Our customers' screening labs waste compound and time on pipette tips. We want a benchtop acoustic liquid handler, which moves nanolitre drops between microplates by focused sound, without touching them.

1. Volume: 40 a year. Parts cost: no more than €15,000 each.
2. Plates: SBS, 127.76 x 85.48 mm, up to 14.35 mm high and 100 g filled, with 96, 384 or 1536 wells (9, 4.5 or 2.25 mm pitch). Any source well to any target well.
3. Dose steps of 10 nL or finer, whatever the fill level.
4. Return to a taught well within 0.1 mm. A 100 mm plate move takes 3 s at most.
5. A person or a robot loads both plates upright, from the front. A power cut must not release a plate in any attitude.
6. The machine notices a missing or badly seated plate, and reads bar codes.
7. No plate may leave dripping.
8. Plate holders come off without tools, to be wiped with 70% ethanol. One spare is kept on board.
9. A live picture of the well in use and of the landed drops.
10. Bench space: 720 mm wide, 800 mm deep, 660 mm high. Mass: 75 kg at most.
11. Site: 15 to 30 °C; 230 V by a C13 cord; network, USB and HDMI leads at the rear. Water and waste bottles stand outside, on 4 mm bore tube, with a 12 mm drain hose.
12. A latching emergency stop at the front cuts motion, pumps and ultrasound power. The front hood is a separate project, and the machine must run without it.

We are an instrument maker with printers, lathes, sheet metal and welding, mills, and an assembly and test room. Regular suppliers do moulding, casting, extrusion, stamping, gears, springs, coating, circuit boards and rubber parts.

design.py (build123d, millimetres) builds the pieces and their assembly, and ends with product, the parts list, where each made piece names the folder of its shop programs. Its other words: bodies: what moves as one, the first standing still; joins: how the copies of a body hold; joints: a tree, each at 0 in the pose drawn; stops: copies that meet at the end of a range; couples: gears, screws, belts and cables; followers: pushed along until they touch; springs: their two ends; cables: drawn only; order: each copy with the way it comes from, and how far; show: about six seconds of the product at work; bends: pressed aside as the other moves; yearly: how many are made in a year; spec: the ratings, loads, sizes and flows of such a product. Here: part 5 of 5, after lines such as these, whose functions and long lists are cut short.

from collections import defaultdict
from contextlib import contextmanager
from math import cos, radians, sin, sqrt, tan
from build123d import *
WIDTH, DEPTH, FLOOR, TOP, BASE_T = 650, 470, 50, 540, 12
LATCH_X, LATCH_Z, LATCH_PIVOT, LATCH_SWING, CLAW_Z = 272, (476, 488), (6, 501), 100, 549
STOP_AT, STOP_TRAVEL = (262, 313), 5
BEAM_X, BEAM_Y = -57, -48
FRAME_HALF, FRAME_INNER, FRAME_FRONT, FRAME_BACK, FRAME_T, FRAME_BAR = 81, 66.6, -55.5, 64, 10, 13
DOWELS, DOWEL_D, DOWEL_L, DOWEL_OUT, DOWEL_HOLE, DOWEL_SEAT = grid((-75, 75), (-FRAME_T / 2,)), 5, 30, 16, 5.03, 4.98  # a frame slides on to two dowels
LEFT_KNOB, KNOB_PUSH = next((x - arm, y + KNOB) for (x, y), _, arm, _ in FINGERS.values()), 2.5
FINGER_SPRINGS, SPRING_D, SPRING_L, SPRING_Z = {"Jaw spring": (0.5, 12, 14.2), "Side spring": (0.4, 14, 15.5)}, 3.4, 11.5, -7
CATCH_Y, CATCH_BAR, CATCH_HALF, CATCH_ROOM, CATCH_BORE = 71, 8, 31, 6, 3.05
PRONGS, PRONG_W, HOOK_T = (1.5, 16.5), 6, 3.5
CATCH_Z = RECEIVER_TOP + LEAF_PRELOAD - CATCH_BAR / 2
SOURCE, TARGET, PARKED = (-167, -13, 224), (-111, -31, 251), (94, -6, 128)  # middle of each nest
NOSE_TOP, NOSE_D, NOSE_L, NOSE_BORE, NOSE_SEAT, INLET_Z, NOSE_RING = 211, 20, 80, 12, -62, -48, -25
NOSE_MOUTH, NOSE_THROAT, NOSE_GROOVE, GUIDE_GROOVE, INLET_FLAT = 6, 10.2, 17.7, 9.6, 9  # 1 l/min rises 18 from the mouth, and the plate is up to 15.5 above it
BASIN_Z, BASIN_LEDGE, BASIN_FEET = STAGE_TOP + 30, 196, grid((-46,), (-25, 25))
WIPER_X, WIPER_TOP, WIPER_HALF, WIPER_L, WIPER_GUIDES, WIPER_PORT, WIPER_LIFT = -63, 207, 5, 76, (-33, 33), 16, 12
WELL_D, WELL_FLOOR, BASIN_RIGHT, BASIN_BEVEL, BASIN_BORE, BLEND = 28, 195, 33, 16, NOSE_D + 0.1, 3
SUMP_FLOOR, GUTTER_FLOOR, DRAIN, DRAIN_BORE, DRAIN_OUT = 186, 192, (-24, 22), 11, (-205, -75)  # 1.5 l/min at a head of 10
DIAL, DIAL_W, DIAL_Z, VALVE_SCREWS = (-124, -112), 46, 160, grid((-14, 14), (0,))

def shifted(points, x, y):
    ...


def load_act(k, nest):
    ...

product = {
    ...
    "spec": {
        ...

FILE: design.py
        # Feed, drain by gravity, and the wiper's 0.1 bar, which is suction
        "flows": [{"of": "water", "bar": 1, "in": [BEAM_X - INLET_FLAT - 12, BEAM_Y, NOSE_TOP + INLET_Z], "out": [BEAM_X, BEAM_Y, NOSE_TOP - 0.5]},
                  {"of": "water", "bar": 0.001, "in": [BEAM_X, BEAM_Y + WELL_D / 2 + 6, SUMP_FLOOR + 7], "out": [BEAM_X + DRAIN[0], BEAM_Y + DRAIN[1], BASIN_Z - 20], "bore": 10},
                  {"of": "air", "bar": 0.1, "in": [BEAM_X + WIPER_X, BEAM_Y + WIPER_PORT, WIPER_TOP - 3], "out": [BEAM_X + WIPER_X, BEAM_Y + WIPER_PORT, BASIN_LEDGE - 12]}],
        "acts": [load_act(1, SOURCE), load_act(2, TARGET),
                 {"act": "set the water flow", "joint": "dial", "from": 0, "to": 135, "grip": "Dial knob-1", "at": [DIAL[0] + 10, DIAL[1], DIAL_Z + 16], "hold": "Base-1",
                  "by": ["packing of the bought valve"], "curve": [[0, 40], [135, 40]], "source": "estimate for such valves"},
                 {"act": "open a finger by hand, with the power off", "joint": "source left finger", "from": 0, "to": 7, "grip": "Left finger-1", "at": [*shifted([LEFT_KNOB], *SOURCE[:2])[0], SOURCE[2] + SPRING_Z], "hold": "Base-1",
                  "by": ["Jaw spring-1"], "curve": [[0, 5.2], [7, 9.9]], "source": "worked"},
                 {"act": "draw a frame off its dowels", "joint": "target frame", "from": 0, "to": DOWEL_OUT, "grip": "Frame-2", "at": [TARGET[0] - FRAME_HALF + 4, TARGET[1] + 10, TARGET[2] - FRAME_T / 2], "hold": "Base-1",
                  "by": ["friction on the dowels"], "curve": [[0, 3], [DOWEL_OUT, 5]], "source": "worked"},
                 {"act": "shut the frame's catch", "joint": "target catch", "from": 0, "to": 90, "grip": "Catch-2", "at": [TARGET[0] + PRONGS[0], TARGET[1] + CATCH_Y, TARGET[2] + CATCH_Z + 22], "hold": "Base-1",
                  "by": ["Catch spring-3", "Catch spring-4"], "curve": [[0, 0.8], [20, 2.6], [45, 1], [70, 0], [90, 0]], "source": "worked"},
                 *[{"act": "open a latch of the cover", "joint": name, "from": 0, "to": LATCH_SWING, "grip": f"Latch hook-{k}", "at": [x, DEPTH + 9, 530], "hold": "Base-1",
                    "by": ["spring and toggle of the bought latch"], "curve": [[0, 15], [15, 25], [40, 3], [LATCH_SWING, 1]], "source": "estimate for such latches"}
                   for k, x, name in ((1, -LATCH_X, "left latch"), (2, LATCH_X, "right latch"))],
                 {"act": "emergency stop", "joint": "stop", "from": 0, "to": STOP_TRAVEL, "grip": "Stop button-1", "at": [STOP_AT[0], -25.5, STOP_AT[1]], "hold": "Base-1",
                  "by": ["spring and latch of the bought switch"], "curve": [[0, 8], [3, 28], [4, 12], [STOP_TRAVEL, 20]], "source": "estimate for such switches"}],
    },
}
